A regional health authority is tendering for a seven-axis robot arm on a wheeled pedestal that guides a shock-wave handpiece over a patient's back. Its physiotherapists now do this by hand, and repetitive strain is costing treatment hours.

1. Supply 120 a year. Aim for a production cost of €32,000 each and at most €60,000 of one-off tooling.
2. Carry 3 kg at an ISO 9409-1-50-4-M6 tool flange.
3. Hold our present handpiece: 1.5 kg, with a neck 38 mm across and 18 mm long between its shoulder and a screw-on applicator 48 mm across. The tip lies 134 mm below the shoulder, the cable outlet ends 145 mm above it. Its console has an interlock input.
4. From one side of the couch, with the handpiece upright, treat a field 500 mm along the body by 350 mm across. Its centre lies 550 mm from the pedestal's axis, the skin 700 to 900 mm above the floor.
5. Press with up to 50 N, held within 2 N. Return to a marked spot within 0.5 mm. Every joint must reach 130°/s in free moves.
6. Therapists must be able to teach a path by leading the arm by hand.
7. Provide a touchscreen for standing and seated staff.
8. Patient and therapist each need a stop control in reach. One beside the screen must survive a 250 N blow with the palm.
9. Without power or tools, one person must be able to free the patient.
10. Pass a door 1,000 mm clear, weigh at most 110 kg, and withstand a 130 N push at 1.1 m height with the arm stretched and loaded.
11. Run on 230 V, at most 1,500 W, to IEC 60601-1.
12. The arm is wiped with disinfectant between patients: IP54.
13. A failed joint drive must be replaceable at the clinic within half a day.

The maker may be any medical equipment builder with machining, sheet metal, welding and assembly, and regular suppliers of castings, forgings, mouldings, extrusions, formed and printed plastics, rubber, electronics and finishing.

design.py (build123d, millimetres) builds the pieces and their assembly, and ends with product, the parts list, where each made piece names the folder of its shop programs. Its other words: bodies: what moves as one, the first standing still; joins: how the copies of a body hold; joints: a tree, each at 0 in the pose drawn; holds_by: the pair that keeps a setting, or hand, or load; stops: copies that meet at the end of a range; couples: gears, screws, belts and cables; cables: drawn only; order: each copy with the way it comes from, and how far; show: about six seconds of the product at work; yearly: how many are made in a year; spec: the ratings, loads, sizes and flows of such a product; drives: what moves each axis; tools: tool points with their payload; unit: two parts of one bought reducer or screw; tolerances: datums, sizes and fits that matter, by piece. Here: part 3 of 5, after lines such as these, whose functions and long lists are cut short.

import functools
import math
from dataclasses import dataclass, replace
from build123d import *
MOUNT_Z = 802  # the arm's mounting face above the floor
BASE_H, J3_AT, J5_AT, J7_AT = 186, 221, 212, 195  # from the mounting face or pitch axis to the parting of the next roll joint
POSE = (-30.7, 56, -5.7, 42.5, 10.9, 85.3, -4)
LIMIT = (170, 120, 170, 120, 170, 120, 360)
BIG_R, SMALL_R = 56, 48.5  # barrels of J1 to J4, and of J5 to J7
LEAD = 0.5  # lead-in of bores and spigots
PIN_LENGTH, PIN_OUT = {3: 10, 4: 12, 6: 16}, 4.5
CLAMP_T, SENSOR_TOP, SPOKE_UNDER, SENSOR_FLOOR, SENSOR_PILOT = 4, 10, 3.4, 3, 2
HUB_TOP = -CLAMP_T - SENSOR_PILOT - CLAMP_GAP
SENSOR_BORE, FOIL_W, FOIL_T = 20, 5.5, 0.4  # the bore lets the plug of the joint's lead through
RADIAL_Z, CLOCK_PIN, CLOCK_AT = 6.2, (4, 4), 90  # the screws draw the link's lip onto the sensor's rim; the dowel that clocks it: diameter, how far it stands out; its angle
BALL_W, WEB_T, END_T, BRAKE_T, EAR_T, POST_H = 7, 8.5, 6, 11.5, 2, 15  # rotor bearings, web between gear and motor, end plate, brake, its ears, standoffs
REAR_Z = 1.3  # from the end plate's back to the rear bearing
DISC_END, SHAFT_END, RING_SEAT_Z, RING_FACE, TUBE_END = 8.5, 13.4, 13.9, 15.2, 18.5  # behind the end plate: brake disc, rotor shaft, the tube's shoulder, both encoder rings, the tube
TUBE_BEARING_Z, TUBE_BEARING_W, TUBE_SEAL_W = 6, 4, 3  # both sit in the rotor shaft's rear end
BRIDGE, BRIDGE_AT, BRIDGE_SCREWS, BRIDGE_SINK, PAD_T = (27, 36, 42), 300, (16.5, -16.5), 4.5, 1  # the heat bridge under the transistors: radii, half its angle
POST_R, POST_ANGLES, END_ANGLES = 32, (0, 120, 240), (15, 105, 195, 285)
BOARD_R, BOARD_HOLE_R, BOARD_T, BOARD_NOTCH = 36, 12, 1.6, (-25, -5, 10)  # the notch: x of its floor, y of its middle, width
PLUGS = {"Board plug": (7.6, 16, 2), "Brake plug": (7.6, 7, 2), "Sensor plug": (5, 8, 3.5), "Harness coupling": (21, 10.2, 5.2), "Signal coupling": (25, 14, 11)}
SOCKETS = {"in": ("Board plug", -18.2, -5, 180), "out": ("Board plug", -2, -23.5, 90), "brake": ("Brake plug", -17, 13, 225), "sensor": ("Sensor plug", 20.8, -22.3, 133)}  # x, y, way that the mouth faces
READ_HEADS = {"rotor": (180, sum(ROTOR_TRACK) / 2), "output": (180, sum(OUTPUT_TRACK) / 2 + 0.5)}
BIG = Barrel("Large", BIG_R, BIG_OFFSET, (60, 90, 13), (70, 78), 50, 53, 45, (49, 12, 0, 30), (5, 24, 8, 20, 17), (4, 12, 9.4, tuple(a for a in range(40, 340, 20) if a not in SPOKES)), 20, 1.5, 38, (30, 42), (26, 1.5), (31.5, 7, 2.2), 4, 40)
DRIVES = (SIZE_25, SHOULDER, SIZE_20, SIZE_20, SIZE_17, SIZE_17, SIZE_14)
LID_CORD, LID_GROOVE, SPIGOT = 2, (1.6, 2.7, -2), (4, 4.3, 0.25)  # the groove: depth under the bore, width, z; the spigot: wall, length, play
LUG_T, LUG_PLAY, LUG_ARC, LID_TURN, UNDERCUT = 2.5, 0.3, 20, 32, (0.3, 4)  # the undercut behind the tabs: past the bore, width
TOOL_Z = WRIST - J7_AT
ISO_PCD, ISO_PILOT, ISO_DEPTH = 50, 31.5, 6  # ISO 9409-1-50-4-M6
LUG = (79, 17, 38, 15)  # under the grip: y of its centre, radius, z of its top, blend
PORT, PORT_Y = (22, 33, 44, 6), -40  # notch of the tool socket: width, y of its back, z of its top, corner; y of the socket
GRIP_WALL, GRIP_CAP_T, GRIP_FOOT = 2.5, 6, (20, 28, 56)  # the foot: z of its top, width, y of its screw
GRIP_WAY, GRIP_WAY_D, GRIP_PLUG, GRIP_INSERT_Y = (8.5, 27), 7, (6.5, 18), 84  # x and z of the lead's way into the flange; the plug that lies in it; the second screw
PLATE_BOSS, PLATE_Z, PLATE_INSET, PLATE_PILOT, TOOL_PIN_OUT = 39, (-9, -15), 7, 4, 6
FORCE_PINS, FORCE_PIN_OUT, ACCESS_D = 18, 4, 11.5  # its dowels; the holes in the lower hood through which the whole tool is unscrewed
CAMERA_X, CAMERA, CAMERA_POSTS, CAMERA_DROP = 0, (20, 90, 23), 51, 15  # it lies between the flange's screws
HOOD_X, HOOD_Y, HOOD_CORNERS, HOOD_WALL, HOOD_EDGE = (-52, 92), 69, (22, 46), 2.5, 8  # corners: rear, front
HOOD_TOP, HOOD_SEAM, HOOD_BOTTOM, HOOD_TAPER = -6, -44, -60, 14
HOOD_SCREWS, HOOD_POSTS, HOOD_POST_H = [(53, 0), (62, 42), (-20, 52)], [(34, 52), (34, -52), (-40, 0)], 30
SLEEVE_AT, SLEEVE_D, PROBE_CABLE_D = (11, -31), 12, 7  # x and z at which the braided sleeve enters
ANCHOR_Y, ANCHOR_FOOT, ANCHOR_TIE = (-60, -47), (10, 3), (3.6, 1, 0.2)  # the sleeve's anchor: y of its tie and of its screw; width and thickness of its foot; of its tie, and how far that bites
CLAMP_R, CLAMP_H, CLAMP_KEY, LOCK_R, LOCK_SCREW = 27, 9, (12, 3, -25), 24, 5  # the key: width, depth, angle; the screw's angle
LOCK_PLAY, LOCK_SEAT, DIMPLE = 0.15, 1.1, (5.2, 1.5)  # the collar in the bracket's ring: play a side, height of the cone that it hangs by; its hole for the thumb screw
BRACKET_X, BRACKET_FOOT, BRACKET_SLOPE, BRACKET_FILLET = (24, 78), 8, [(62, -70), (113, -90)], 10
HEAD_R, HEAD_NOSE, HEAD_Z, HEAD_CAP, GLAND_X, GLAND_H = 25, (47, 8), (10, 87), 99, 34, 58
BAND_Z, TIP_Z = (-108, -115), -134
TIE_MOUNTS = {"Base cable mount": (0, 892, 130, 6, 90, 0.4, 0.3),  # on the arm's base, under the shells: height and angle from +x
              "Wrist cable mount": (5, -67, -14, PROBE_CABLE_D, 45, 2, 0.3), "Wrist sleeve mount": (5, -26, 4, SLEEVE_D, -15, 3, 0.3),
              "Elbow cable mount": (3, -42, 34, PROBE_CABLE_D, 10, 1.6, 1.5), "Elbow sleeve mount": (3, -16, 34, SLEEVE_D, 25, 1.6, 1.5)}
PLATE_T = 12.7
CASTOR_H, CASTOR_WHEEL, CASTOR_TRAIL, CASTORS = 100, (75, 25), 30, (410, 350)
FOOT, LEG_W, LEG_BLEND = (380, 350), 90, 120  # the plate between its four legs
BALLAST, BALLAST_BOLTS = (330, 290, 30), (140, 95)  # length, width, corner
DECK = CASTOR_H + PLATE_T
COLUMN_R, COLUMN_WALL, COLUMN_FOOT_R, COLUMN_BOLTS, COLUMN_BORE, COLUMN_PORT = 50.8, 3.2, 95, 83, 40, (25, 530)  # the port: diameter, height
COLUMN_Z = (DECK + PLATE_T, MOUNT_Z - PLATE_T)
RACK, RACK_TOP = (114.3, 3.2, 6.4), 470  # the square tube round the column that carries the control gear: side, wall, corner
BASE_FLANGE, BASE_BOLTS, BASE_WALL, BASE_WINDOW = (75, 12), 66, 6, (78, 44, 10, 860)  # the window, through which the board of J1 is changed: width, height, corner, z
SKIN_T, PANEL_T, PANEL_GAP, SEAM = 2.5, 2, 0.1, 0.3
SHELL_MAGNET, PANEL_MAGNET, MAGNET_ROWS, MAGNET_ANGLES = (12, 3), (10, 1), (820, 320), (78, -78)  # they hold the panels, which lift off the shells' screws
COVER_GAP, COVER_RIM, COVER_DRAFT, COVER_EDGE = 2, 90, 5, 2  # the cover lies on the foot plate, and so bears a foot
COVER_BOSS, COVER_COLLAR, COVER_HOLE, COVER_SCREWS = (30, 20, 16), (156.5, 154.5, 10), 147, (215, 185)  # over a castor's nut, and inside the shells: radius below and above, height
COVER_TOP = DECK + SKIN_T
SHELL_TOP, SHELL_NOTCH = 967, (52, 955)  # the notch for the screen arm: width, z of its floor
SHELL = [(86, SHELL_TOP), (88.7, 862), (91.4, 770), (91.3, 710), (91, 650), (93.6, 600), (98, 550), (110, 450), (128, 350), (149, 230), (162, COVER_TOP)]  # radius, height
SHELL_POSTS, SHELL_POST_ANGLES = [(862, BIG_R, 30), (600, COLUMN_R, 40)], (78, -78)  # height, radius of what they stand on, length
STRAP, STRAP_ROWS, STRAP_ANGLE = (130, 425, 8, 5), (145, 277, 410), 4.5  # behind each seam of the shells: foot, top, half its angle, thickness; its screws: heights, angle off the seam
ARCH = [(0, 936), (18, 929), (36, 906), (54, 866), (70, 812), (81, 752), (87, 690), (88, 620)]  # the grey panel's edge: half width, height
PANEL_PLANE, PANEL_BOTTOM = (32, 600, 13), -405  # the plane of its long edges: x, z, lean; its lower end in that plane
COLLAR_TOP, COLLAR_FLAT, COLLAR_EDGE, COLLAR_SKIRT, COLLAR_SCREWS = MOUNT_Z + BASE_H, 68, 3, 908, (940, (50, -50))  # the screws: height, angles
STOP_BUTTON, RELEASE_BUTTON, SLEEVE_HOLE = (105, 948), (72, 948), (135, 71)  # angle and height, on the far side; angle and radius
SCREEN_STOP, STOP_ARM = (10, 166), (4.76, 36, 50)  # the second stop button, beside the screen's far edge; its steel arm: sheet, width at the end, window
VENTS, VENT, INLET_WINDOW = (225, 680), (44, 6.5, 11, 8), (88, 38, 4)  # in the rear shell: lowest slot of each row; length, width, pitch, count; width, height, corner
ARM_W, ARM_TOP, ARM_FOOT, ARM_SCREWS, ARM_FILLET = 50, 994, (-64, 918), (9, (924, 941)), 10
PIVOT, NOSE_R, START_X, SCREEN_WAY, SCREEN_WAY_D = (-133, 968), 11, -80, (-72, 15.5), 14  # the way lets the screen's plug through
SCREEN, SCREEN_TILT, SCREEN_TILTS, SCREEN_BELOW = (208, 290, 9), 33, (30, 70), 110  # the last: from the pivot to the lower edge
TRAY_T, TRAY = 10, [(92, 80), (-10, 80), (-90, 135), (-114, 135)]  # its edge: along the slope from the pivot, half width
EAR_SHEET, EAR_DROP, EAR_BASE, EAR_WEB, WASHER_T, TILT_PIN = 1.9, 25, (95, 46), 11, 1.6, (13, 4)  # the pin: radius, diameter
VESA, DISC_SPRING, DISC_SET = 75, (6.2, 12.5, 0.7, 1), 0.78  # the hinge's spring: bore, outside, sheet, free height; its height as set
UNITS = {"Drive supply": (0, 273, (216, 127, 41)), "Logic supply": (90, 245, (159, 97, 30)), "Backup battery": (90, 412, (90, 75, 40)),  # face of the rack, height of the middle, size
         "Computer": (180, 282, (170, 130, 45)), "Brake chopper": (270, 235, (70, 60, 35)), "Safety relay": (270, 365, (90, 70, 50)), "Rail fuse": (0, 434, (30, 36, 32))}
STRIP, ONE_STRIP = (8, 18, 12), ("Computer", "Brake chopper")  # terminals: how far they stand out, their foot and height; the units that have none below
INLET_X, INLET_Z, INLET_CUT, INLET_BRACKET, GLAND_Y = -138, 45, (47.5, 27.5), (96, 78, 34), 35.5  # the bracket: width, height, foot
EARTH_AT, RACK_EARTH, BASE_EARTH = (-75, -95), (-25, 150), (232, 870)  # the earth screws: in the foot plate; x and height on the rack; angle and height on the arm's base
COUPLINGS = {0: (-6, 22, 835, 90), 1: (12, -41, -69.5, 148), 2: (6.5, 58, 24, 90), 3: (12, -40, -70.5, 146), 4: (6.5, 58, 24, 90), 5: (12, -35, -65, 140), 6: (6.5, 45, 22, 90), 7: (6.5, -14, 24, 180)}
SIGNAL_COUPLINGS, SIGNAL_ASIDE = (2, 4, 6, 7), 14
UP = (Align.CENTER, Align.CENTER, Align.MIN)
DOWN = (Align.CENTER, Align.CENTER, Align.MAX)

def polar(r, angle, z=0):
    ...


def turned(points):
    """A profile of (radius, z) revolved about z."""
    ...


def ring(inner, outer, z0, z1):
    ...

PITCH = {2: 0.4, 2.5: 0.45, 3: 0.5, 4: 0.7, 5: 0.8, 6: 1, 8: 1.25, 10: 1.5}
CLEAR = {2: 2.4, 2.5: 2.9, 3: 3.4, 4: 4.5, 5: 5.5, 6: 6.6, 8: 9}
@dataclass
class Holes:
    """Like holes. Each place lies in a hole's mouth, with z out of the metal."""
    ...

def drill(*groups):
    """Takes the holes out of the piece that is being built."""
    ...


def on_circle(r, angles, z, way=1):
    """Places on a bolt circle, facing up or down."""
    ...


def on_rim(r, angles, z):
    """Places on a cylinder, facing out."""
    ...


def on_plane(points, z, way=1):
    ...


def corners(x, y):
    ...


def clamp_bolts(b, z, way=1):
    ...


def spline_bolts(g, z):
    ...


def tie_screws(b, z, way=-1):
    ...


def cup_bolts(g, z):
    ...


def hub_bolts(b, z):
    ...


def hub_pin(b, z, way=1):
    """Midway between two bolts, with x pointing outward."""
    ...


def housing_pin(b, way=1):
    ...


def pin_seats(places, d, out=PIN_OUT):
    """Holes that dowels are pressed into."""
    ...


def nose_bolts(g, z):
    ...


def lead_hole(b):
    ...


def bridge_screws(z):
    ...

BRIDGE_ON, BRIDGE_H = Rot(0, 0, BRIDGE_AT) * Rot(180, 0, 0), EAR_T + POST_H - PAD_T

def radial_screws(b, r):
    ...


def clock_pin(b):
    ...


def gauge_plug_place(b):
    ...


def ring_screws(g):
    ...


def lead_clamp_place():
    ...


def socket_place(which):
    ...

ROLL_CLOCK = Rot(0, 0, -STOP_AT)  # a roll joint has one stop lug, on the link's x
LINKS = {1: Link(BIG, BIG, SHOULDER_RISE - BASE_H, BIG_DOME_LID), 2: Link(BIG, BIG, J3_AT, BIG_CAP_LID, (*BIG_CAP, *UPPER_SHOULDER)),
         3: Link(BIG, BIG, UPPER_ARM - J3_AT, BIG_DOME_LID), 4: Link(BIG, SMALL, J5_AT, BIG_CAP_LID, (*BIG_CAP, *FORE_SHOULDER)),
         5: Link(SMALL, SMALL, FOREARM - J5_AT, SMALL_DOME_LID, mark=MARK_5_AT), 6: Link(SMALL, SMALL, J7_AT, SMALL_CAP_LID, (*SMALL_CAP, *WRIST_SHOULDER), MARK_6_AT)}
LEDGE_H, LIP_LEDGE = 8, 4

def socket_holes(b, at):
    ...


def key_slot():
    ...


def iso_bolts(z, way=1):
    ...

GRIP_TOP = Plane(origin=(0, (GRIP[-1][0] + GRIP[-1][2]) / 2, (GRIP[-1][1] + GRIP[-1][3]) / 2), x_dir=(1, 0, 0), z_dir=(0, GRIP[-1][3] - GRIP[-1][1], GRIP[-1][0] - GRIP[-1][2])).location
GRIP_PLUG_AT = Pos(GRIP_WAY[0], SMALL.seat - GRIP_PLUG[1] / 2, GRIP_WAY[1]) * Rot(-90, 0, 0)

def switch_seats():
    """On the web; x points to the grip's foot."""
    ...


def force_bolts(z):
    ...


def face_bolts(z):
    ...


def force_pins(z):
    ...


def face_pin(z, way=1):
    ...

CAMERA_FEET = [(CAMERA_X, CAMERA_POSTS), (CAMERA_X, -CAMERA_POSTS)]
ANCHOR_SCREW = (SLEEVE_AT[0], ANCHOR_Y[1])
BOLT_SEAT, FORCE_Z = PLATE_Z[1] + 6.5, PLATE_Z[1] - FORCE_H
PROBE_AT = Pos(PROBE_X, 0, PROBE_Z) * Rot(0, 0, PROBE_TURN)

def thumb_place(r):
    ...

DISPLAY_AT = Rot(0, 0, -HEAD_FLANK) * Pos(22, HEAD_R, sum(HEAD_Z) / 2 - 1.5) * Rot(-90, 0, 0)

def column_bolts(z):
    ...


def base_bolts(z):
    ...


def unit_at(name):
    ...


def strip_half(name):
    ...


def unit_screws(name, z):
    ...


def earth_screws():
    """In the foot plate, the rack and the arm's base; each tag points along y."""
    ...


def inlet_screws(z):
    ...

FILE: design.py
def foot_holes():
    small = [*on_plane([*corners(*COVER_SCREWS), EARTH_AT], PLATE_T), *inlet_screws(PLATE_T)]
    return [Holes(on_plane(corners(*CASTORS), PLATE_T), 10, PLATE_T + 3, "tap"), Holes(column_bolts(PLATE_T) + on_plane(corners(*BALLAST_BOLTS), PLATE_T), 8, PLATE_T + 3, "tap"), Holes(small, 4, PLATE_T + 2, "tap")]


def foot_outline(more=0):
    """A cross of two bars, whose four corners are filled."""
    x, y = CASTORS
    with BuildSketch() as shape:
        Rectangle(FOOT[0] + 2 * more, FOOT[1] + 2 * more)
        for side in (1, -1):
            SlotCenterToCenter(2 * math.hypot(x, y), LEG_W + 2 * more, rotation=side * math.degrees(math.atan2(y, x)))
        fillet([v for v in shape.vertices() if math.hypot(v.X, v.Y) < x], LEG_BLEND - more)
    return shape.sketch


def ballast_outline():
    with BuildSketch() as shape:
        RectangleRounded(*BALLAST)
    return shape.sketch


def ballast_holes():
    return [Holes(on_plane(corners(*BALLAST_BOLTS), PLATE_T), CLEAR[8], PLATE_T + 1)]


def flange_ring(r):
    with BuildSketch() as shape:
        Circle(r)
        Circle(COLUMN_BORE, mode=Mode.SUBTRACT)
    return shape.sketch


def column_foot_holes():
    return [Holes(column_bolts(PLATE_T), CLEAR[8], PLATE_T + 1)]


def column_head_holes():
    return [Holes(base_bolts(PLATE_T), 8, PLATE_T + 3, "tap")]


def steel_plate(outline, holes):
    with BuildPart() as plate:
        extrude(outline, amount=PLATE_T)
        drill(*holes)
    return plate.part


def make_foot_plate():
    return steel_plate(foot_outline(), foot_holes())


def make_ballast_plate():
    return steel_plate(ballast_outline(), ballast_holes())


def make_column_foot():
    return steel_plate(flange_ring(COLUMN_FOOT_R), column_foot_holes())


def make_column_head():
    return steel_plate(flange_ring(BASE_FLANGE[0]), column_head_holes())


def shell_posts(row, r=None):
    """Places of one row of standoffs, for both shells."""
    z, foot, _ = SHELL_POSTS[row]
    return on_rim(r or foot, [a + turn for turn in (0, 180) for a in SHELL_POST_ANGLES], z)


def column_ports():
    return on_rim(COLUMN_R, (180, 270), COLUMN_PORT[1])


def column_holes():
    return [Holes(shell_posts(1), 3, COLUMN_WALL + 2, "tap"), Holes(column_ports(), COLUMN_PORT[0], COLUMN_WALL + 3)]


def make_column():
    with BuildPart() as column:
        add(ring(COLUMN_R - COLUMN_WALL, COLUMN_R, *COLUMN_Z))
        drill(*column_holes())
    return column.part


def rack_holes():
    return [Holes([unit_at(name) * place for name in UNITS for place in unit_screws(name, 0)] + earth_screws()[1:2], 4, RACK[1] + 1.5, "tap")]

def make_unit_rack():
    side, wall, corner = RACK
    with BuildPart() as rack:
        with BuildSketch(Plane.XY.offset(COLUMN_Z[0])):
            RectangleRounded(side, side, corner)
            RectangleRounded(side - 2 * wall, side - 2 * wall, corner - wall, mode=Mode.SUBTRACT)
        extrude(amount=RACK_TOP - COLUMN_Z[0])
        drill(*rack_holes())
    return rack.part


BASE_SOCKET = Pos(0, 0, COLLAR_TOP) * ROLL_CLOCK
BASE_MARK = Rot(0, 0, 90) * Pos(BIG_R, 0, COLLAR_TOP) * Rot(0, 90, 0)


def base_profile():
    b, top, (r, thick) = BIG, COLLAR_TOP, BASE_FLANGE
    ledge, inner = top + b.ledge, BIG_R - BASE_WALL
    return [(b.flange, top, LEAD), (BIG_R, top, 0.3), (BIG_R, MOUNT_Z + thick, 2), (r, MOUNT_Z + thick, LEAD), (r, MOUNT_Z, LEAD), (inner, MOUNT_Z), (inner, ledge - LEDGE_H - 5),
            (b.pilot, ledge - LEDGE_H), (b.pilot, ledge, LEAD), (b.flange, ledge)]


def collar_screws(r):
    z, angles = COLLAR_SCREWS
    return on_rim(r, angles, z)


def arm_screws(x):
    y, heights = ARM_SCREWS
    return [Pos(x, side * y, z) * Rot(0, -90, 0) for side in (1, -1) for z in heights]


def base_holes():
    collars = [Rot(0, 0, turn) * p for turn in (0, 180) for p in collar_screws(BIG_R)]
    return [*socket_holes(BIG, BASE_SOCKET), Holes(base_bolts(MOUNT_Z + BASE_FLANGE[1]), CLEAR[8], BASE_FLANGE[1] + 1), Holes(shell_posts(0), 3, BASE_WALL + 1.5, "tap"),
            Holes(collars + earth_screws()[2:], 4, BASE_WALL + 2, "tap"), Holes(arm_screws(-BIG_R), 5, BASE_WALL + 3.5, "tap")]


def base_window():
    """In y and z."""
    with BuildSketch() as shape:
        with Locations((0, BASE_WINDOW[3])):
            RectangleRounded(*BASE_WINDOW[:3])
    return shape.sketch


def make_arm_base():
    with BuildPart() as base:
        add(turned(base_profile()))
        with BuildSketch(Plane.YZ):
            add(base_window())
        extrude(amount=BIG_R + 1, mode=Mode.SUBTRACT)
        add(BASE_MARK * key_slot(), mode=Mode.SUBTRACT)
        drill(*base_holes())
    return base.part


def bent_angle(outline, foot, holes):
    """An angle of sheet: its foot runs along y under z = 0, and the outline, in x and z, hangs from it."""
    t = EAR_SHEET
    with BuildPart() as angle:
        with BuildSketch(Plane.YZ):
            with BuildLine():
                CenterArc((2 * t, -2 * t), t, 90, 90)
                CenterArc((2 * t, -2 * t), 2 * t, 90, 90)
                Polyline((2 * t, 0), (foot[1], 0), (foot[1], -t), (2 * t, -t))
                Line((0, -2 * t), (t, -2 * t))
            make_face()
        extrude(amount=foot[0] / 2, both=True)
        with BuildSketch(Plane.XZ):
            add(outline)
        extrude(amount=t, dir=(0, 1, 0))
        with Locations(*holes):
            Hole(CLEAR[4] / 2, t)
    return angle.part


def inlet_face():
    width, height, _ = INLET_BRACKET
    with BuildSketch() as shape:
        with Locations((0, -2 * EAR_SHEET)):
            Rectangle(width, height - 2 * EAR_SHEET, align=(Align.CENTER, Align.MAX))
        fillet(shape.vertices().group_by(Axis.Y)[0], 5)
        with Locations((0, -INLET_Z)):
            RectangleRounded(*INLET_CUT, 1, mode=Mode.SUBTRACT)
            with Locations((GLAND_Y, 0), (-GLAND_Y, 0)):
                Circle(6.1, mode=Mode.SUBTRACT)
    return shape.sketch


INLET_FOOT = (INLET_BRACKET[0], INLET_BRACKET[2]), [(side * (INLET_BRACKET[0] / 2 - 8), INLET_BRACKET[2] - 9) for side in (1, -1)]


def make_inlet_bracket():
    return bent_angle(inlet_face(), *INLET_FOOT)


def make_mains_inlet():
    """IEC 60320 C14 with fuse and switch; z = 0 is the panel's face."""
    length, width = INLET_CUT
    with BuildPart() as inlet:
        Box(length + 4, width + 3.5, 3, align=UP)
        with BuildSketch():
            RectangleRounded(length - 0.4, width - 0.4, 2.3)
        extrude(amount=-24)
        with BuildSketch(Plane.XY.offset(3)):
            Polygon((-21.8, -12.3), (-10.2, -12.3), (-5.2, -7.3), (-5.2, 7.3), (-10.2, 12.3), (-21.8, 12.3), align=None)
        extrude(amount=-16.5, mode=Mode.SUBTRACT)
        with Locations((-15.5, -7, -14), (-15.5, 7, -14), (-11.5, 0, -14)):
            Box(4, 2, 15.5, align=UP)
        with Locations(Pos(14, 0, 3) * Rot(9, 0, 0)):
            Box(12.6, 17.6, 5)
        with BuildSketch(Plane.YZ):
            for side in (1, -1):
                Polygon((side * (width / 2 - 0.5), -2), (side * (width / 2 + 0.7), -2), (side * (width / 2 - 0.5), -9), align=None)
        extrude(amount=4, both=True)
    return inlet.part


def make_unit(name):
    """A cased unit, with x up. The supplies take the mains below, under their cases, and give their low voltage at the top."""
    (length, width, height), (out, foot, tall) = UNITS[name][2], STRIP
    with BuildPart() as unit:
        Box(length, width, height, align=UP)
        Box(length + 24, 2 * strip_half(name) + 26, 2, align=UP)
        with Locations(*[(end * length / 2, 0, foot) for end in (1, -1)[:2 - (name in ONE_STRIP)]]):
            Box(2 * out, 2 * strip_half(name), tall, align=UP)
        with Locations((0, 0, height)):
            with GridLocations(10, 0, length // 12, 1):
                Box(3, width - 24, 3, mode=Mode.SUBTRACT)
        with Locations(*unit_screws(name, 2)):
            Hole(CLEAR[4] / 2, 3)
    return unit.part


def make_cable_gland():
    """M12 x 1.5; z = 0 is the panel's face."""
    with BuildPart() as gland:
        add(turned([(2.6, -8), (6, -8, 0.5), (6, 0), (6.8, 0), (6.8, 15), (5, 19), (2.6, 19)]))
        for z, height in ((0, 3.5), (6, 8)):
            with BuildSketch(Plane.XY.offset(z)):
                RegularPolygon(7.5, 6, major_radius=False, rotation=30)
                Circle(6, mode=Mode.SUBTRACT)
            extrude(amount=height)
    return gland.part


def make_panel_nut(flats, height):
    """For a thread of 12; z = 0 is the panel's back."""
    with BuildPart() as nut:
        with BuildSketch():
            RegularPolygon(flats / 2, 6, major_radius=False, rotation=30)
            Circle(6, mode=Mode.SUBTRACT)
        extrude(amount=-height)
    return nut.part


def make_patient_stop():
    """The cable leaves at z = 0; the button is under the thumb."""
    return turned([(0, 0), (4.5, 0), (6, 20), (14, 26, 2), (14, 105, 2), (7, 105), (7, 108), (12, 108, 1), (12, 114), (8, 117), (0, 117)])


def make_earth_tag():
    with BuildPart() as tag:
        add(ring(2.15, 4.5, 0, 0.8))
        with Locations((0, 9, 0)):
            Box(4, 11, 0.8, align=UP)
        with Locations((0, 12, 0)):
            Box(4, 6, 4, align=UP)
    return tag.part


def make_castor_head():
    return turned([(0, 25), (5, 25, 1), (5, 0), (22, 0, 2), (22, -5), (6, -5), (6, -7.9), (8.5, -7.9), (8.5, -9.9), (0, -9.9)])


CASTOR_AXLE = Pos(CASTOR_TRAIL, 0, CASTOR_WHEEL[0] / 2 - CASTOR_H) * Rot(90, 0, 0)


def make_castor_fork():
    x, _, z = CASTOR_AXLE.position
    with BuildPart() as fork:
        with BuildSketch(Plane.XZ):
            Polygon((-15, -5.2), (-15, -8), (x - 9, z - 5), (x, z - 10), (x + 10, z), (22, -8), (22, -5.2), align=None)
        extrude(amount=17, both=True)
        with Locations((0, 0, -7.7)):
            Box(120, 29, CASTOR_H, align=DOWN, mode=Mode.SUBTRACT)
        with BuildSketch(Plane.XZ):  # the brake pedal
            Polygon((20, -19), (20, -21.5), (48, -21.5), (62, -31), (79.5, -31), (79.5, -28.5), (63, -28.5), (49, -19), align=None)
        extrude(amount=14.5, both=True)
        with Locations(CASTOR_AXLE):
            Cylinder(4, 40)
        Hole(6.1, 10)
    return fork.part


def make_castor_wheel():
    r, half = CASTOR_WHEEL[0] / 2, CASTOR_WHEEL[1] / 2
    side = [(4.1, 14.3), (9, 14.3), (9, 6), (r - 10, 6), (r - 10, half), (r, half, 4)]
    return turned([*side, *[(p[0], -p[1], *p[2:]) for p in side[::-1]]])


# ---------------------------------------------------------------- pedestal: covers
def cover_boss(below, above, height, inset):
    wall = (SKIN_T - inset) * math.tan(math.atan2(height, below - above) / 2)
    with BuildPart() as boss:
        Cone(below + wall, above + wall, height, align=UP)
        fillet(boss.edges().group_by(Axis.Z)[-1], COVER_EDGE + SKIN_T - inset)
    return boss.part


def cover_body(inset, rim=COVER_RIM):
    """Its outside, or with SKIN_T the room under it."""
    top, lean = COVER_TOP - inset, math.tan(math.radians(COVER_DRAFT))
    with BuildPart() as body:
        for z in (rim, top):
            with BuildSketch(Plane.XY.offset(z)):
                add(foot_outline(COVER_GAP + SKIN_T - inset + (DECK - z) * lean))
        loft(ruled=True)
        fillet(body.edges().group_by(Axis.Z)[-1], COVER_EDGE + SKIN_T - inset)
        boss = cover_boss(*COVER_BOSS, inset)
        add([Pos(x, y, top) * boss for x, y in corners(*CASTORS)])
        add(Pos(0, 0, top) * cover_boss(*COVER_COLLAR, inset))
    return body.part


def cover_holes():
    return [Holes(on_plane(corners(*COVER_SCREWS), COVER_TOP), CLEAR[4], SKIN_T + 1)]


def make_foot_cover():
    with BuildPart() as cover:
        add(cover_body(0))
        add(cover_body(SKIN_T), mode=Mode.SUBTRACT)
        Hole(COVER_HOLE, 2 * COVER_TOP)
        drill(*cover_holes())
    return cover.part


def shell_radius(z):
    """On a smooth curve through the rows."""
    return Edge.make_spline([Vector(*row) for row in SHELL[::-1]], parameters=[row[1] for row in SHELL[::-1]]).geom_adaptor().Value(z).X()


def vase(inner, outer, low=COVER_TOP + SEAM, high=SHELL_TOP, half=89.9):
    """A part of a skin round the pedestal that faces +x, between two distances from its outside."""
    with BuildPart() as skin:
        for k in range(17):
            z = low + (high - low) * k / 16
            with BuildSketch(Plane.XY.offset(z)):
                with BuildLine():
                    a, b = [CenterArc((0, 0), shell_radius(z) + more, -half, 2 * half) for more in (inner, outer)]
                    Line(a @ 0, b @ 0)
                    Line(a @ 1, b @ 1)
                make_face()
        loft()
    return skin.part


def shell_screws():
    """In the front shell; the rear one is turned half round."""
    return [p for z, _, _ in SHELL_POSTS for p in on_rim(shell_radius(z), SHELL_POST_ANGLES, z)]


def on_shell(angles, z):
    """On the shells' outside, square to it."""
    lean = math.degrees(math.atan2(shell_radius(z + 5) - shell_radius(z - 5), 10))
    return [place * Rot(0, lean, 0) for place in on_rim(shell_radius(z), angles, z)]


def magnet_seats(angles=MAGNET_ANGLES):
    return [place for z in MAGNET_ROWS for place in on_shell(angles, z)]


def strap_screws(angle=90 - STRAP_ANGLE):
    return [place for z in STRAP_ROWS for place in on_shell((angle, -angle), z)]


def make_seam_strap():
    """Both shells are screwed to it, so the room of the mains opens only with a tool. Built facing +x."""
    low, high, half, thick = STRAP
    with BuildPart() as strap:
        add(vase(-SKIN_T - thick, -SKIN_T - 0.03, low, high, half))
        drill(Holes(strap_screws(STRAP_ANGLE), 4, SKIN_T + thick + 1))
    return strap.part


def button_at(rear):
    """The stop button in the rear shell, the release button in the front one."""
    angle, z = STOP_BUTTON if rear else RELEASE_BUTTON
    return on_shell([angle - 180 * rear], z)[0]


def shell_holes(rear):
    return [Holes(shell_screws() + strap_screws(), CLEAR[3], SKIN_T + 1, sink=7.2), Holes(magnet_seats(), SHELL_MAGNET[0] + 0.1, SKIN_T + 1), Holes([button_at(rear)], 16.5 if rear else 12.2, SKIN_T + 2)]


def shell_notch():
    """In y and z."""
    with BuildSketch() as shape:
        with Locations((0, SHELL_NOTCH[1] + 14)):
            RectangleRounded(SHELL_NOTCH[0], 28, 3.2)
    return shape.sketch


def shell_openings():
    """The inlet's window, and the vents: air comes in beside the control gear and leaves above it. In y and z."""
    length, width, pitch, count = VENT
    with BuildSketch() as shape:
        with Locations((0, DECK + INLET_Z)):
            RectangleRounded(*INLET_WINDOW)
        with Locations(*[(0, z + k * pitch) for z in VENTS for k in range(count)]):
            SlotOverall(length, width)
    return shape.sketch


def make_shell(rear):
    with BuildPart() as shell:
        add(vase(-SKIN_T, 0))
        drill(*shell_holes(rear))
        if rear:
            with BuildSketch(Plane.YZ):
                add(shell_notch())
                add(shell_openings())
            extrude(amount=200, mode=Mode.SUBTRACT)
    return shell.part


PANEL_AT = Pos(PANEL_PLANE[0], 0, PANEL_PLANE[1]) * Rot(0, -PANEL_PLANE[2], 0)


def arch_outline():
    """In y and z of the panel's own frame; below the arch it runs out past the long edges."""
    edge = [(y, (PANEL_AT.inverse() * Pos(math.sqrt((shell_radius(z) + PANEL_T) ** 2 - y**2), y, z)).position.Z) for y, z in ARCH]
    half, low = edge[-1][0] + 12, edge[-1][1] - 50
    with BuildSketch() as shape:
        with BuildLine():
            Spline((-half, low), *[(-y, z) for y, z in edge[:0:-1]], *edge, (half, low))
            Polyline((half, low), (half, PANEL_BOTTOM), (-half, PANEL_BOTTOM), (-half, low))
        make_face()
    return shape.sketch


def make_side_panel():
    """x = 0 is the plane of its long edges."""
    with BuildPart() as panel:
        add(PANEL_AT.inverse() * vase(PANEL_GAP, PANEL_GAP + PANEL_T))
        with BuildSketch(Plane.YZ):
            add(arch_outline())
        extrude(amount=200, mode=Mode.INTERSECT)
    return panel.part


def make_collar(rear):
    """Built facing +x; the rear one is turned half round."""
    r, top, bore, wall = SHELL[0][0], COLLAR_TOP, BIG_R + 0.05, 3
    spigot = r - SKIN_T - 0.3
    with BuildPart() as collar:
        add(turned([(bore, COLLAR_SKIRT), (bore + wall, COLLAR_SKIRT), (bore + wall, top - wall), (COLLAR_FLAT - 1.2, top - wall), (spigot - 2, SHELL_TOP + COLLAR_EDGE + 0.5), (spigot - 2, SHELL_TOP - 4), (spigot, SHELL_TOP - 4, 0.6),
                    (spigot, SHELL_TOP + 0.1), (r, SHELL_TOP + 0.1), (r, SHELL_TOP + COLLAR_EDGE, 1), (COLLAR_FLAT, top, 1.2), (bore + 1, top), (bore, top - 1)]))
        split(bisect_by=Plane.YZ.offset(SEAM / 2))
        drill(Holes(collar_screws(bore + wall), CLEAR[4], wall + 1))
        if rear:
            with Locations((70, 0, ARM_FOOT[1] - 0.4)):
                Box(60, ARM_W + 0.8, 100, align=UP, mode=Mode.SUBTRACT)
            with Locations(polar(SLEEVE_HOLE[1], SLEEVE_HOLE[0] - 180, top)):
                Hole(SLEEVE_D / 2 + 1, 40)
    return collar.part


def make_stop_body():
    return turned([(0, 5), (10, 5, 1), (10, 0), (8, 0), (8, -20, 1), (0, -20)])


def make_stop_head():
    return turned([(0, 5), (6.5, 5), (6.5, 13), (15, 13, 1.2), (15, 21), (13, 25), (8, 27), (0, 27)])


def make_stop_nut():
    return ring(8, 10, -4, 0)


def make_start_button():
    return turned([(0, -1.5), (5.1, -1.5), (5.1, 1.2), (7.5, 1.2, 0.6), (7.5, 0), (6, 0), (6, -20, 0.6), (0, -20)])


def make_start_button_cap():
    return turned([(0, -1.5), (2, -1.5), (2, 0), (5, 0), (5, 2.8, 0.5), (0, 2.8)])


# ---------------------------------------------------------------- screen; its frame lies in the pivot, x up the slope, z through the glass
def arm_side():
    """In x and z."""
    (back, low), (x, z), inner = ARM_FOOT, PIVOT, 8 - BIG_R
    under = z - NOSE_R
    with BuildSketch() as shape:
        with BuildLine():
            Polyline((x, under), (back, under), (back, low), (inner, low), (inner, COLLAR_TOP - 7), (-BIG_R - 5, ARM_TOP), (x - 3, ARM_TOP), Vector(x, z) + polar(NOSE_R, 162))
            CenterArc(PIVOT, NOSE_R, 162, 108)
        make_face()
        fillet([v for v in shape.vertices() if (v.X, v.Y) == (back, under)], ARM_FILLET)
    return shape.sketch


def arm_side_holes():
    x, z = PIVOT
    return [Holes([Pos(x, ARM_W / 2, z) * Rot(-90, 0, 0)], 6.2, ARM_W + 1), pin_seats([Pos(x, ARM_W / 2, z + TILT_PIN[0]) * Rot(-90, 0, 0)], TILT_PIN[1])]


def arm_top_holes():
    return [Holes(on_plane([(START_X, 0)], ARM_TOP), 12, 24, "tap", fine=1), Holes(on_plane([(START_X, 0)], ARM_TOP), 6, 40), Holes(on_plane([SCREEN_WAY], ARM_TOP), SCREEN_WAY_D, 48)]


def arm_foot_holes():
    return [Holes(arm_screws(ARM_FOOT[0]), CLEAR[5], 11)]


def make_screen_arm():
    with BuildPart() as arm:
        with BuildSketch(Plane.XZ):
            add(arm_side())
        extrude(amount=ARM_W / 2, both=True)
        add(ring(0, BIG_R, ARM_FOOT[1] - 1, ARM_TOP), mode=Mode.SUBTRACT)
        drill(*arm_side_holes(), *arm_top_holes(), *arm_foot_holes())
    return arm.part


EAR_Y = ARM_W / 2 + WASHER_T
EAR_FOOT = (EAR_BASE[0], EAR_BASE[1] - EAR_Y), [(side * VESA / 2, VESA / 2 - EAR_Y) for side in (1, -1)]


def ear_face(stop):
    """The far ear is wider, for the slot that limits the tilt."""
    half, root, lean = EAR_BASE[0] / 2, 42 if stop else 19, 62 if stop else 22
    left, right = [Vector(0, -EAR_DROP) + polar(NOSE_R, a) for a in (180 + lean, -lean)]
    with BuildSketch() as shape:
        with BuildLine():
            Polyline(right, (root, -EAR_WEB), (half, -EAR_WEB), (half, -2 * EAR_SHEET), (-half, -2 * EAR_SHEET), (-half, -EAR_WEB), (-root, -EAR_WEB), left)
            CenterArc((0, -EAR_DROP), NOSE_R, 180 + lean, 180 - 2 * lean)
        make_face()
        with Locations((0, -EAR_DROP)):
            Circle(3.1, mode=Mode.SUBTRACT)
            if stop:
                SlotArc(Edge.make_circle(TILT_PIN[0], start_angle=90.4 - SCREEN_TILTS[1], end_angle=89.6 - SCREEN_TILTS[0]), TILT_PIN[1] + 0.3, mode=Mode.SUBTRACT)
    return shape.sketch


def make_hinge_ear(stop):
    return bent_angle(ear_face(stop), *EAR_FOOT)


def stop_arm_outline():
    """It spans both ears, and tapers to the button."""
    (x, y), half, end = SCREEN_STOP, EAR_BASE[0] / 2, STOP_ARM[1] / 2
    with BuildSketch() as shape:
        Polygon((-half, -half), (half, -half), (half, half), (x + end, y + end), (x - end, y + end), (-half, half), align=None)
        fillet(shape.vertices(), 10)
    return shape.sketch


def stop_arm_flat():
    with BuildSketch() as shape:
        add(stop_arm_outline())
        RectangleRounded(STOP_ARM[2], STOP_ARM[2], 10, mode=Mode.SUBTRACT)
        with GridLocations(VESA, VESA, 2, 2):
            Circle(2.5, mode=Mode.SUBTRACT)
        with Locations(SCREEN_STOP):
            Circle(8.2, mode=Mode.SUBTRACT)
    return shape.sketch


def make_stop_button_arm():
    """It lies on the ears, and takes a blow on the button straight into the hinge."""
    with BuildPart() as arm:
        extrude(stop_arm_flat(), amount=STOP_ARM[0], dir=(0, 0, 1))
    return arm.part


def make_screen_tray():
    """z = 0 is the face under the screen."""
    low, half = TRAY[-1]
    with BuildPart() as tray:
        with BuildSketch() as shape:
            Polygon(*TRAY, *[(x, -y) for x, y in TRAY[::-1]], align=None)
            fillet([v for v in shape.vertices() if low < v.X < TRAY[0][0]], 40)
            fillet(shape.vertices().group_by(Axis.X)[0] + shape.vertices().group_by(Axis.X)[-1], 10)
        extrude(amount=-TRAY_T)
        with BuildSketch(Plane.XY.offset(-TRAY_T)):  # the bed of the stop button's arm
            add(stop_arm_outline())
            offset(amount=0.4)
        extrude(amount=STOP_ARM[0], mode=Mode.SUBTRACT)
        with BuildSketch(Plane.XY.offset(-TRAY_T)):  # the rib by which it is tilted
            with Locations((low + 6, 0)):
                SlotOverall(2 * half - 24, 8, rotation=90)
        extrude(amount=-8)
        with GridLocations(VESA, VESA, 2, 2):
            Hole(CLEAR[4] / 2 + 0.1)
        with Locations((65, 30, 0)):  # for the screen's plug
            Box(24, 16, 3 * TRAY_T, mode=Mode.SUBTRACT)
    return tray.part


def make_touchscreen():
    """z = 0 is its back, with the four threads of VESA 75."""
    length, width, thick = SCREEN
    with BuildPart() as screen:
        with BuildSketch():
            with Locations((length / 2 - SCREEN_BELOW, 0)):
                RectangleRounded(length, width, 4)
        extrude(amount=thick)
        with BuildSketch(Plane.XY.offset(thick)):
            with Locations((length / 2 - SCREEN_BELOW, 0)):
                Rectangle(length - 22, width - 22)
        extrude(amount=-0.3, mode=Mode.SUBTRACT)
        with GridLocations(VESA, VESA, 2, 2):
            Cylinder(2, 6, align=UP, mode=Mode.SUBTRACT)
    return screen.part


# ---------------------------------------------------------------- where the links stand
BODIES = ["base", *[f"link {n}" for n in LINKS], "flange"]
AXES = ["J1 base", "J2 shoulder", "J3 upper arm", "J4 elbow", "J5 forearm", "J6 wrist", "J7 flange"]
FRAME, FIXED, MOVING = [Pos()], [BASE_SOCKET], []  # each body's frame; each joint's frame on its two sides
for n, angle in enumerate(POSE, 1):
    MOVING.append(FIXED[-1] * (ROLL_CLOCK.inverse() if n % 2 else Pos()) * Rot(0, 0, angle))
    FRAME.append(MOVING[-1] * LINKS[n].lip_at.inverse() if n in LINKS else MOVING[-1])
    if n in LINKS:
        FIXED.append(FRAME[n] * LINKS[n].socket_at)
TOOL = FRAME[7] * Pos(0, 0, TOOL_Z) * Rot(0, 180, 0)
PROBE = TOOL * PROBE_AT
HINGE = Pos(PIVOT[0], 0, PIVOT[1])
TILTED = HINGE * Rot(0, -SCREEN_TILT, 0) * Pos(0, 0, EAR_DROP)  # the tray's underside
SCREEN_BUTTON = TILTED * Pos(*SCREEN_STOP, STOP_ARM[0])
HALF_TURN, FLIP = Rot(0, 0, 180), Rot(180, 0, 0)
X, Y, Z = Vector(1, 0, 0), Vector(0, 1, 0), Vector(0, 0, 1)


def point(frame, at=(0, 0, 0)):
    return [round(v, 3) for v in (frame * Pos(*at)).position]


def way(frame, along=Z):
    return [round(v, 5) for v in (frame * Pos(*along)).position - frame.position]


# ---------------------------------------------------------------- putting it together
COPIES, ORDER, JOINS, STANDARD = {}, [], [], {}  # COPIES: each piece's bodies and places
SCREW_KINDS = {"Cap screw": "ISO4762", "Countersunk screw": "ISO10642", "Button screw": "ISO7380", "Set screw": "ISO4026"}


def fit(piece, body, *where):
    """Notes copies of a piece, and gives their names."""
    known = COPIES.setdefault(piece, [])
    known += [(body, place) for place in where]
    return [f"{piece}-{k + 1}" for k in range(len(known) - len(where), len(known))]


def copies(piece, shape):
    return [place * shape for _, place in COPIES[piece]]


def join(names, to, how):
    JOINS.extend([name, *to, how] for name in names)


class Bench:
    """The steps of one sub-assembly, or of the whole."""

    def __init__(self, name=None):
        self.name, self.steps = name, [] if name else ORDER

    def put(self, names, frame, along=Z, travel=40):
        self.steps.append({"put": names, "from": way(frame, along), "travel": travel} if self.steps else {"put": names})
        return names

    def take(self, other, frame, along=Z, travel=40):
        ORDER.append({"group": other.name, "steps": other.steps})
        self.put([f"@{other.name}"], frame, along, travel)

    def each(self, piece, body, where, travel=20):
        """Copies that go in along their own z; those that are parallel share a step."""
        ways = {}
        for place in where:
            ways.setdefault(tuple(way(place)), []).append(place)
        return [copy for group in ways.values() for copy in self.put(fit(piece, body, *group), group[0], Z, travel)]

    def screw(self, kind, d, length, body, frame, where, travel=0, grade=""):
        piece = f"{kind} M{d}x{length}"
        STANDARD.setdefault(piece, {"bought": f"{SCREW_KINDS[kind]} M{d}x{length} {grade}".strip()})
        return self.each(piece, body, [frame * place for place in where], travel or length + 3)

    def standoff(self, d, length, body, frame, where):
        piece, stud = f"Standoff M{d}x{length}", 2 * d
        STANDARD[piece] = {"bought": f"male-female hexagon standoff M{d} x {length} + {stud}, brass", "material": "brass", "finish": "brass",
                           "threads": [thread(d, (0, 0, 0), (0, 0, -stud), male=True), thread(d, (0, 0, length), (0, 0, length - 2.5 * d))]}
        return self.each(piece, body, [frame * place for place in where], stud + 3)

    def dowel(self, d, body, frame, where, into, out=PIN_OUT, travel=0):
        """Pressed in until so much of it stands out."""
        length = PIN_LENGTH[d]
        piece = f"Dowel {d}x{length}"
        STANDARD[piece] = {"bought": f"hardened dowel pin {d} m6 x {length}, steel, ISO 8734", "material": "hardened steel, 60 HRC", "finish": "steel", "grams": round(0.0062 * d * d * length, 1)}
        pins = self.each(piece, body, [frame * place * Pos(0, 0, out - length) for place in where], travel or length + 3)
        join(pins, into, "press")
        return pins

    def diamond_pin(self, d, body, frame, where, into, out=PIN_OUT):
        """Pressed in up to its head, with the lands square to the line to the pilot."""
        length = PIN_LENGTH[d]
        piece = f"Diamond pin {d}x{length}"
        STANDARD[piece] = {"bought": f"diamond locating pin, straight, hardened steel, head {d} g6 x {out}, shank {d} m6 x {length - out}", "material": "hardened steel, 60 HRC", "finish": "steel",
                           "grams": round(0.0052 * d * d * length, 1)}
        join(self.each(piece, body, [frame * place * Pos(0, 0, out - length) for place in where], length + 3), into, "press")

    def earth(self, place):
        """The coat is masked under it, and the washer's teeth bite into the bare metal."""
        self.each("Lock washer", "base", [place])
        self.each("Earth tag", "base", [place * Pos(0, 0, 0.5)])
        self.screw("Cap screw", 4, 8, "base", place, [Pos(0, 0, 1.3)])

    def stop_button(self, body, place, panel):
        self.put(fit("Stop button body", body, place) + fit("Stop button head", body, place), place)
        self.put(fit("Stop button nut", body, place * Pos(0, 0, -panel)), place, -Z)

    def stretch(self, names):
        self.steps.append({"put": names, "in_place": "opened"})
        return names

    def bush(self, hole, length, body, place, into):
        piece = f"Cable bush {hole}x{length}"
        STANDARD[piece] = {"bought": f"flanged cable grommet for a {hole} mm hole, {length} long, nylon", "material": "pa66", "finish": "black plastic"}
        join(self.each(piece, body, [place], length + 3), into, "glue")


def thread(d, start, end, pitch=None, male=False):
    return {"male": male, "d": d, "pitch": pitch or PITCH[d], "from": list(start), "to": list(end)}


whole = Bench()
INLET_AT = Pos(INLET_X, 0, DECK) * Rot(0, 0, -90) * Rot(0, 180, 0)
INLET_FACE = INLET_AT * Pos(0, 0, -INLET_Z) * Rot(90, 0, 0)
GLANDS = [INLET_FACE * Pos(x, 0, 0) for x in (GLAND_Y, -GLAND_Y)]


def build_foot():
    deck, foot = Pos(0, 0, CASTOR_H), Bench("foot")
    foot.put(fit("Foot plate", "base", deck), deck)
    for k in (1, 2):
        foot.put(fit("Ballast plate", "base", deck * Pos(0, 0, -k * PLATE_T)), deck, -Z)
    foot.screw("Cap screw", 8, 35, "base", deck, on_plane(corners(*BALLAST_BOLTS), -2 * PLATE_T, -1))
    for place in on_plane(corners(*CASTORS), CASTOR_H):
        at = place * (HALF_TURN if place.position.X < 0 else Pos())
        foot.put(fit("Castor head", "base", at) + fit("Castor fork", "base", at) + fit("Castor wheel", "base", at * CASTOR_AXLE), deck, -Z)
    foot.each("Castor nut", "base", on_plane(corners(*CASTORS), DECK))
    whole.take(foot, deck)
    post = Bench("column")
    tube = post.put(fit("Column", "base", Pos()), Pos())
    plate = post.put(fit("Column foot", "base", Pos(0, 0, DECK)), Pos(), -Z)
    join(plate, tube, "weld")
    join(post.put(fit("Unit rack", "base", Pos()), Pos(), Z, MOUNT_Z), plate, "weld")
    join(post.put(fit("Column head", "base", Pos(0, 0, COLUMN_Z[1])), Pos()), tube, "weld")
    whole.put(fit("Foot cover", "base", Pos()), Pos())
    whole.screw("Button screw", 4, 10, "base", Pos(), cover_holes()[0].places)
    whole.take(post, Pos())
    whole.screw("Cap screw", 8, 25, "base", Pos(), column_bolts(COLUMN_Z[0]), MOUNT_Z)
    for port in column_ports():
        whole.bush(COLUMN_PORT[0], 6, "base", port, tube)
    whole.put(fit("Arm base", "base", Pos()), Pos())
    whole.screw("Cap screw", 8, 25, "base", Pos(), base_bolts(MOUNT_Z + BASE_FLANGE[1]), BASE_H + 20)
    for place in earth_screws():
        whole.earth(place)
    panel = Bench("inlet")
    bracket = panel.put(fit("Inlet bracket", "base", INLET_AT), INLET_AT)
    join(panel.each("Mains inlet", "base", [INLET_FACE], 40), bracket, "snap")
    panel.each("Cable gland", "base", GLANDS)
    panel.put(fit("Gland nut", "base", *[gland * Pos(0, 0, -EAR_SHEET) for gland in GLANDS]), INLET_FACE, -Z)
    whole.take(panel, Pos(), Z, 90)
    whole.screw("Cap screw", 4, 10, "base", Pos(), inlet_screws(DECK + EAR_SHEET))
    for name in UNITS:  # each comes off by two screws once the shells are off
        whole.each(name, "base", [unit_at(name)], 70)
        whole.screw("Cap screw", 4, 8, "base", unit_at(name), unit_screws(name, 2))


def ball_bearing(sizes, inner, outer, at):
    name = f"Bearing {sizes[0]}x{sizes[1]}"
    return fit(f"{name} inner ring", inner, at) + fit(f"{name} outer ring", outer, at)


def coupling_at(n, piece="Harness coupling"):
    """The leads run along x, and lie side by side along the body's own x."""
    x, y, z, heading = COUPLINGS[n]
    middle = Pos(x - SIGNAL_ASIDE * (piece == "Signal coupling"), y, z) * Rot(heading, 0, 0) * Rot(0, 180, 0) * Rot(0, 0, 90)
    return FRAME[n] * middle * Pos(0, 0, -PLUGS[piece][2] / 2)


def couple(bench, n, *moves):
    """The moves, in the body's frame, lead from the couplings' place to where they are plugged."""
    pieces = ("Harness coupling", "Signal coupling")[:1 + (n in SIGNAL_COUPLINGS)]
    bench.steps.append({"put": [copy for piece in pieces for copy in fit(piece, BODIES[n], coupling_at(n, piece))], "path": [way(FRAME[n], move) for move in moves]})


CLAMP_RINGS = [f"{g.barrel.name} {'plain' if LIMIT[n] > 180 else 'pitch' if n % 2 else 'roll'} clamp ring" for n, g in enumerate(DRIVES)]

def build_joint(n):
    """Joint n + 1: its cartridge goes into the body before it, and ends in the torque sensor. All its screws get thread locker, and the gear is packed with grease.

    Circular spline and cup go into the joint housing first, while the cup is round. The motor follows from behind, and its wave generator is turned slowly into the cup.
    The motor's leads and both pairs of 48 V leads are soldered into the board and staked with silicone. What passes the joint is clamped to the board and threaded through its tube, and then gets its plugs.
    The rest is plugged where a hand reaches: the gauge lead on the sensor, the feed of J1 through the base's window, that of a pitch joint at its open barrel, the others under the caps.
    A joint is changed as a whole cartridge, and its board on the bench.
    """
    g, fixed, moving, body, out, rotor_body = DRIVES[n], FIXED[n], MOVING[n], BODIES[n], BODIES[n + 1], f"rotor {n + 1}"
    b, size, back = g.barrel, g.size, FIXED[n] * Pos(0, 0, DRIVES[n].plate_back)
    rotor, motor, output, board, cartridge, clamp, flange = (Bench(f"J{n + 1} {name}") for name in ("rotor", "motor", "output", "board", "cartridge", "clamp", "sensor"))

    shaft = rotor.put(fit(f"Rotor shaft {size}", rotor_body, fixed), fixed)
    magnets = rotor.put(fit(f"Magnet ring {size}", rotor_body, fixed), fixed, -Z, 50)
    join(magnets, shaft, "glue")
    front = rotor.put(ball_bearing(g.front, rotor_body, body, fixed * Pos(0, 0, g.web - WEB_T)), fixed, Z, 30)
    rear = rotor.put(ball_bearing(b.rear, rotor_body, body, back * Pos(0, 0, REAR_Z)), fixed, -Z, 30)
    inner = rotor.put(ball_bearing(g.tube_bearing, out, rotor_body, back * Pos(0, 0, -TUBE_BEARING_Z - TUBE_BEARING_W)), fixed, -Z, 15)  # the tube's journal slides into it
    join([front[0], rear[0]], shaft, "press")
    join(inner[1:], shaft, "glue")  # a bonded slip fit leaves this thin bearing its clearance

    can = motor.put(fit(f"Motor housing {size}", body, fixed), fixed)
    stator = motor.put(fit(f"Stator {size}", body, fixed) + fit(f"Windings {size}", body, fixed), fixed, -Z)[:1]
    join(stator, can, "glue")
    motor.take(rotor, fixed, -Z, 60)
    join(front[1:], can, "glue")  # the front bearing takes the wave generator's thrust both ways; the rear one floats
    plate = motor.put(fit(f"{b.name} end plate", body, back), fixed, -Z)
    motor.bush(b.leads[1], 7, body, back * lead_hole(b), plate)
    motor.screw("Cap screw", 2.5, 12, body, back, on_circle(b.end_r, END_ANGLES, 0, -1))
    cam = motor.put(fit(f"Wave generator {g.gear}", rotor_body, fixed), fixed, Z, 20)
    motor.screw("Cap screw", g.nose_bolts[0], 10, rotor_body, fixed, nose_bolts(g, g.web + 4))

    hub = output.put(fit(f"Output hub {size}", out, moving), moving)
    output.diamond_pin(b.pin, out, moving, hub_pin(b, HUB_TOP), hub)  # while the bare hub lies on the anvil
    cup = output.put(fit(f"Flexspline {g.gear}", out, moving), moving, -Z)
    output.screw("Cap screw", g.cup[4], g.cup[6], out, moving, cup_bolts(g, b.cup_face - 5), 50, "12.9")
    join(output.put(fit(f"Cable tube {size}", out, moving), moving, -Z, 60), hub, "glue")
    output.put(fit(f"{b.name} output bearing inner ring", out, moving) + fit(f"{b.name} output bearing outer ring", body, fixed), moving)

    at = fixed * Pos(0, 0, g.board) * FLIP
    pcb = board.put(fit("Drive board", body, at), at)
    join(board.put(fit("Read head", body, *[at * Pos(*polar(r, a)) for a, r in READ_HEADS.values()]), at, -Z, 10), pcb, "solder")
    join(board.put([copy for which, (piece, *_) in SOCKETS.items() for copy in fit(piece, body, at * socket_place(which))], at, Z, 10), pcb, "solder")
    join(board.each("Lead clamp", body, [at * lead_clamp_place()]), pcb, "glue")

    cartridge.put(fit(f"Joint housing {size}", body, fixed), fixed)
    cartridge.put(fit(f"Circular spline {g.gear}", body, fixed), fixed, Z, 60)
    cartridge.screw("Cap screw", g.spline[3], g.spline[5], body, fixed, spline_bolts(g, g.spline_front), grade="12.9")
    cartridge.take(output, fixed, Z, 120)
    cartridge.take(motor, fixed, -Z, 80)  # with flange sealant between the housings
    cartridge.screw("Cap screw", 3, b.tie, body, back, tie_screws(b, 0))
    join(cartridge.put(fit(f"Tube seal {g.tube[2]}", rotor_body, back * Pos(0, 0, 0.2 - SHAFT_END)), fixed, -Z, 15), shaft, "press")
    cartridge.put(fit(f"{b.name} brake", body, back) + fit(f"{b.name} brake disc", rotor_body, back), fixed, -Z)
    cartridge.standoff(3, POST_H, body, back, on_circle(POST_R, POST_ANGLES, -EAR_T, -1))
    join(cartridge.put(fit(f"{b.name} rotor encoder ring", rotor_body, back), fixed, -Z, 20), shaft, "glue")  # it slides on by hand, so no force goes through the bearings
    cartridge.put(fit(f"Output encoder ring {size}", out, moving * Pos(0, 0, g.plate_back)), fixed, -Z, 20)
    cartridge.screw("Set screw", 2, 2.5, out, moving * Pos(0, 0, g.plate_back), ring_screws(g))
    if b is BIG:
        bridge = cartridge.each("Heat bridge", body, [back * BRIDGE_ON])
        cartridge.screw("Cap screw", 3, 16, body, back * BRIDGE_ON, bridge_screws(BRIDGE_H - BRIDGE_SINK))
        join(cartridge.each("Heat pad", body, [back * BRIDGE_ON * Pos(0, 0, BRIDGE_H)]), bridge, "glue")
    cartridge.take(board, fixed, -Z, 20)
    cartridge.screw("Button screw", 3, 6, body, at, on_circle(POST_R, POST_ANGLES, BOARD_T))
    whole.dowel(b.pin, body, fixed, housing_pin(b), [f"Link {n}-1" if n else "Arm base-1"], travel=40)
    if n % 2:
        couple(whole, n, (-10, -25, 50), (0, -80, 0))
    whole.take(cartridge, fixed, Z, 130)
    if not n:
        couple(whole, n, (0, 0, 20), (90, 0, 0))

    clamp_ring = clamp.put(fit(CLAMP_RINGS[n], body, fixed), fixed)
    join(clamp.put(fit(f"{b.name} lip seal", body, fixed), fixed, Z, 10), clamp_ring, "press")
    whole.take(clamp, fixed, Z, 20)
    whole.screw("Countersunk screw", 3, b.bolts[3], body, fixed, clamp_bolts(b, 0))

    sensor = flange.put(fit(f"{b.name} torque sensor", out, moving), moving)
    foil = flange.put(fit(f"{b.name} gauge foil", out, moving), moving, Z, 10)
    join(foil, sensor, "glue")
    join(flange.each("Sensor plug", out, [moving * gauge_plug_place(b)], 10), foil, "solder")
    flange.bush(SENSOR_BORE, 9, out, moving * Pos(0, 0, SENSOR_FLOOR), sensor)
    flange.dowel(CLOCK_PIN[0], out, moving, clock_pin(b), sensor, CLOCK_PIN[1])
    whole.take(flange, moving, Z, 20)  # it slides over the hub's pin by hand, so no force goes through the bearing
    whole.screw("Cap screw", b.hub_bolts[0], b.hub_bolts[3], out, moving, hub_bolts(b, SENSOR_FLOOR), grade="12.9")

    if out == "flange":
        end = Bench("flange")
        end.put(fit("Flange", out, moving), moving)
        end.each("Tool socket", out, [moving * Pos(0, PORT_Y, PORT[2])], 25)
        couple(end, 7, (0, 0, -40))
        whole.take(end, moving, Z, 30)
    else:
        casting = whole.put(fit(out.capitalize(), out, FRAME[n + 1]), moving, Z, 20)
    whole.screw("Countersunk screw", *b.radial[:2], out, moving, radial_screws(b, b.seat - 0.2))
    whole.stretch(fit(f"{b.name} black ring", out, moving))
    if out == "link 6":
        join(whole.put(fit("Red ring", out, FIXED[6] * ROLL_CLOCK.inverse()), FIXED[6], Z, 15), casting, "glue")
    return {"motor": stator + magnets, "gear": cam + cup}


LID_NAMES = {1: "Large dome", 2: "Large cap", 3: "Large dome", 4: "Large cap", 5: "Small dome", 6: "Small cap"}


def close_link(n):
    lid, at, body = Bench(f"lid {n}"), FRAME[n] * LINKS[n].lid_at, BODIES[n]
    if n in SIGNAL_COUPLINGS:
        couple(whole, n, (0, 0, -20), (0, 70, 0))
    cover = lid.put(fit(LID_NAMES[n], body, at), at)
    seal = lid.stretch(fit(f"{LID_NAMES[n]} O-ring", body, at * Pos(0, 0, LID_GROOVE[2])))
    whole.take(lid, at, Z, 25)
    ORDER[-1]["turn"] = {"at": point(at), "axis": way(at), "angle": LID_TURN}
    for grips in (cover, [f"Link {n}-1"]):
        join(seal, grips, "press")  # the O-ring is squeezed between them by a fifth


def build_grip():
    at, body, grip = FRAME[7], "flange", Bench("grip")
    whole.each("Grip plug", body, [at * GRIP_PLUG_AT], 30)  # its way is then shut with silicone
    shell = grip.put(fit("Grip", body, at), at)
    join(grip.each("Threaded insert", body, [at * Pos(0, GRIP_INSERT_Y, LUG[2])]), shell, "press")  # it is knurled and melted in
    for side, name, seat in zip((1, -1), ("Left", "Right"), switch_seats()):
        join(grip.each("Enabling switch", body, [at * seat], 25), shell, "glue")
        join(grip.put(fit(f"{name} enabling key", body, at), at, X * side, 20), shell, "glue")
    cap = grip.each("Grip cap", body, [at * GRIP_TOP])
    join(cap, shell, "glue")
    join(grip.each("Keypad", body, [at * GRIP_TOP * Pos(0, 0, GRIP_CAP_T)]), cap, "glue")
    whole.take(grip, at, Y, 60)
    whole.screw("Cap screw", 4, 25, body, at, on_plane([(0, GRIP_FOOT[2])], GRIP_FOOT[0] + 4.5, -1))
    ORDER[-1] = {"put": ORDER[-1]["put"], "path": [way(at, -Z * 35), way(at, X * 80)]}  # in from the side, between grip and link
    whole.screw("Button screw", 4, 22, body, at, on_plane([(0, GRIP_INSERT_Y)], TOOL_Z))


def build_tool():
    """The head is built on the bench, and goes on and off the flange as a unit."""
    at, body, tool = TOOL, "flange", Bench("tool head")
    plate = tool.put(fit("Tool plate", body, at), at)
    tool.diamond_pin(6, body, at, on_circle(ISO_PCD / 2, [180], 0), plate, TOOL_PIN_OUT)
    tool.dowel(3, body, at, force_pins(PLATE_Z[1]), plate, FORCE_PIN_OUT)
    hood = tool.put(fit("Upper hood", body, at), at, Z, 60)
    tool.bush(SLEEVE_D + 3, 2, body, at * Pos(SLEEVE_AT[0], HOOD_WALL - HOOD_Y, SLEEVE_AT[1]) * Rot(-90, 0, 0), hood)
    tool.screw("Countersunk screw", 3, 8, body, at, on_plane(HOOD_SCREWS, HOOD_TOP))
    tool.put(fit("Sleeve anchor", body, at * Pos(*ANCHOR_SCREW, PLATE_Z[1])), at, -Z)
    tool.screw("Button screw", 3, 8, body, at, on_plane([ANCHOR_SCREW], PLATE_Z[1] - ANCHOR_FOOT[1], -1))
    tool.put(fit("Force sensor", body, at), at, -Z)
    tool.screw("Cap screw", 4, 10, body, at, force_bolts(PLATE_Z[1] - 4))
    tool.standoff(3, CAMERA_DROP, body, at, on_plane(CAMERA_FEET, PLATE_Z[1], -1))
    tool.put(fit("Depth camera", body, at * Pos(CAMERA_X, 0, PLATE_Z[1] - CAMERA_DROP)), at, -Z)
    tool.screw("Button screw", 3, 8, body, at, on_plane(CAMERA_FEET, PLATE_Z[1] - CAMERA_DROP - 2, -1))
    tool.standoff(3, HOOD_POST_H, body, at, on_plane(HOOD_POSTS, PLATE_Z[1], -1))
    tool.put(fit("Lower hood", body, at), at, -Z)
    tool.screw("Button screw", 3, 8, body, at, on_plane(HOOD_POSTS, PLATE_Z[1] - HOOD_POST_H - 3, -1))
    holder = Bench("bracket")
    holder.dowel(3, body, at, face_pin(FORCE_Z), holder.put(fit("Offset bracket", body, at), at), FORCE_PIN_OUT)
    tool.take(holder, at, -Z, 50)
    tool.screw("Cap screw", 4, 14, body, at, face_bolts(FORCE_Z - BRACKET_FOOT))
    whole.take(tool, at, -Z, 20)
    whole.screw("Cap screw", 6, 20, body, at, iso_bolts(BOLT_SEAT, -1), 90)
    probe, head = Bench("handpiece"), [copy for part in ("body", "sleeve", "cap") for copy in fit(f"Handpiece {part}", body, PROBE)]
    probe.put(head + fit("Handpiece display", body, PROBE * DISPLAY_AT) + fit("Handpiece gland", body, PROBE * Pos(GLAND_X, 0, HEAD_Z[1])), PROBE)
    probe.put(fit("Lock collar", body, PROBE), PROBE, -Z)
    probe.screw("Set screw", 6, 5, body, PROBE, on_rim(LOCK_R, [LOCK_SCREW], -1.5 * CLAMP_H))
    probe.put(fit("Applicator", body, PROBE) + fit("Applicator band", body, PROBE), PROBE, -Z)
    whole.take(probe, PROBE, Z, 6 - TIP_Z)
    whole.each("Thumb screw", body, [PROBE * thumb_place(LOCK_R - DIMPLE[1] - 0.3 * DIMPLE[0])])


def tie_at(name):
    number, y, angle, *_ = TIE_MOUNTS[name]
    return FRAME[number] * Pos(0, y, 0) * Rot(0, angle - 90, 0) * Pos(0, 0, LINKS[number].socket.r) if number else on_rim(BIG_R, [angle], y)[0] * Rot(0, 0, 90)


def stick_mounts(on_base):
    for name, (n, *_) in TIE_MOUNTS.items():
        if on_base == (n == 0):
            join(whole.each(name, BODIES[n], [tie_at(name)]), [f"Link {n}-1" if n else "Arm base-1"], "glue")
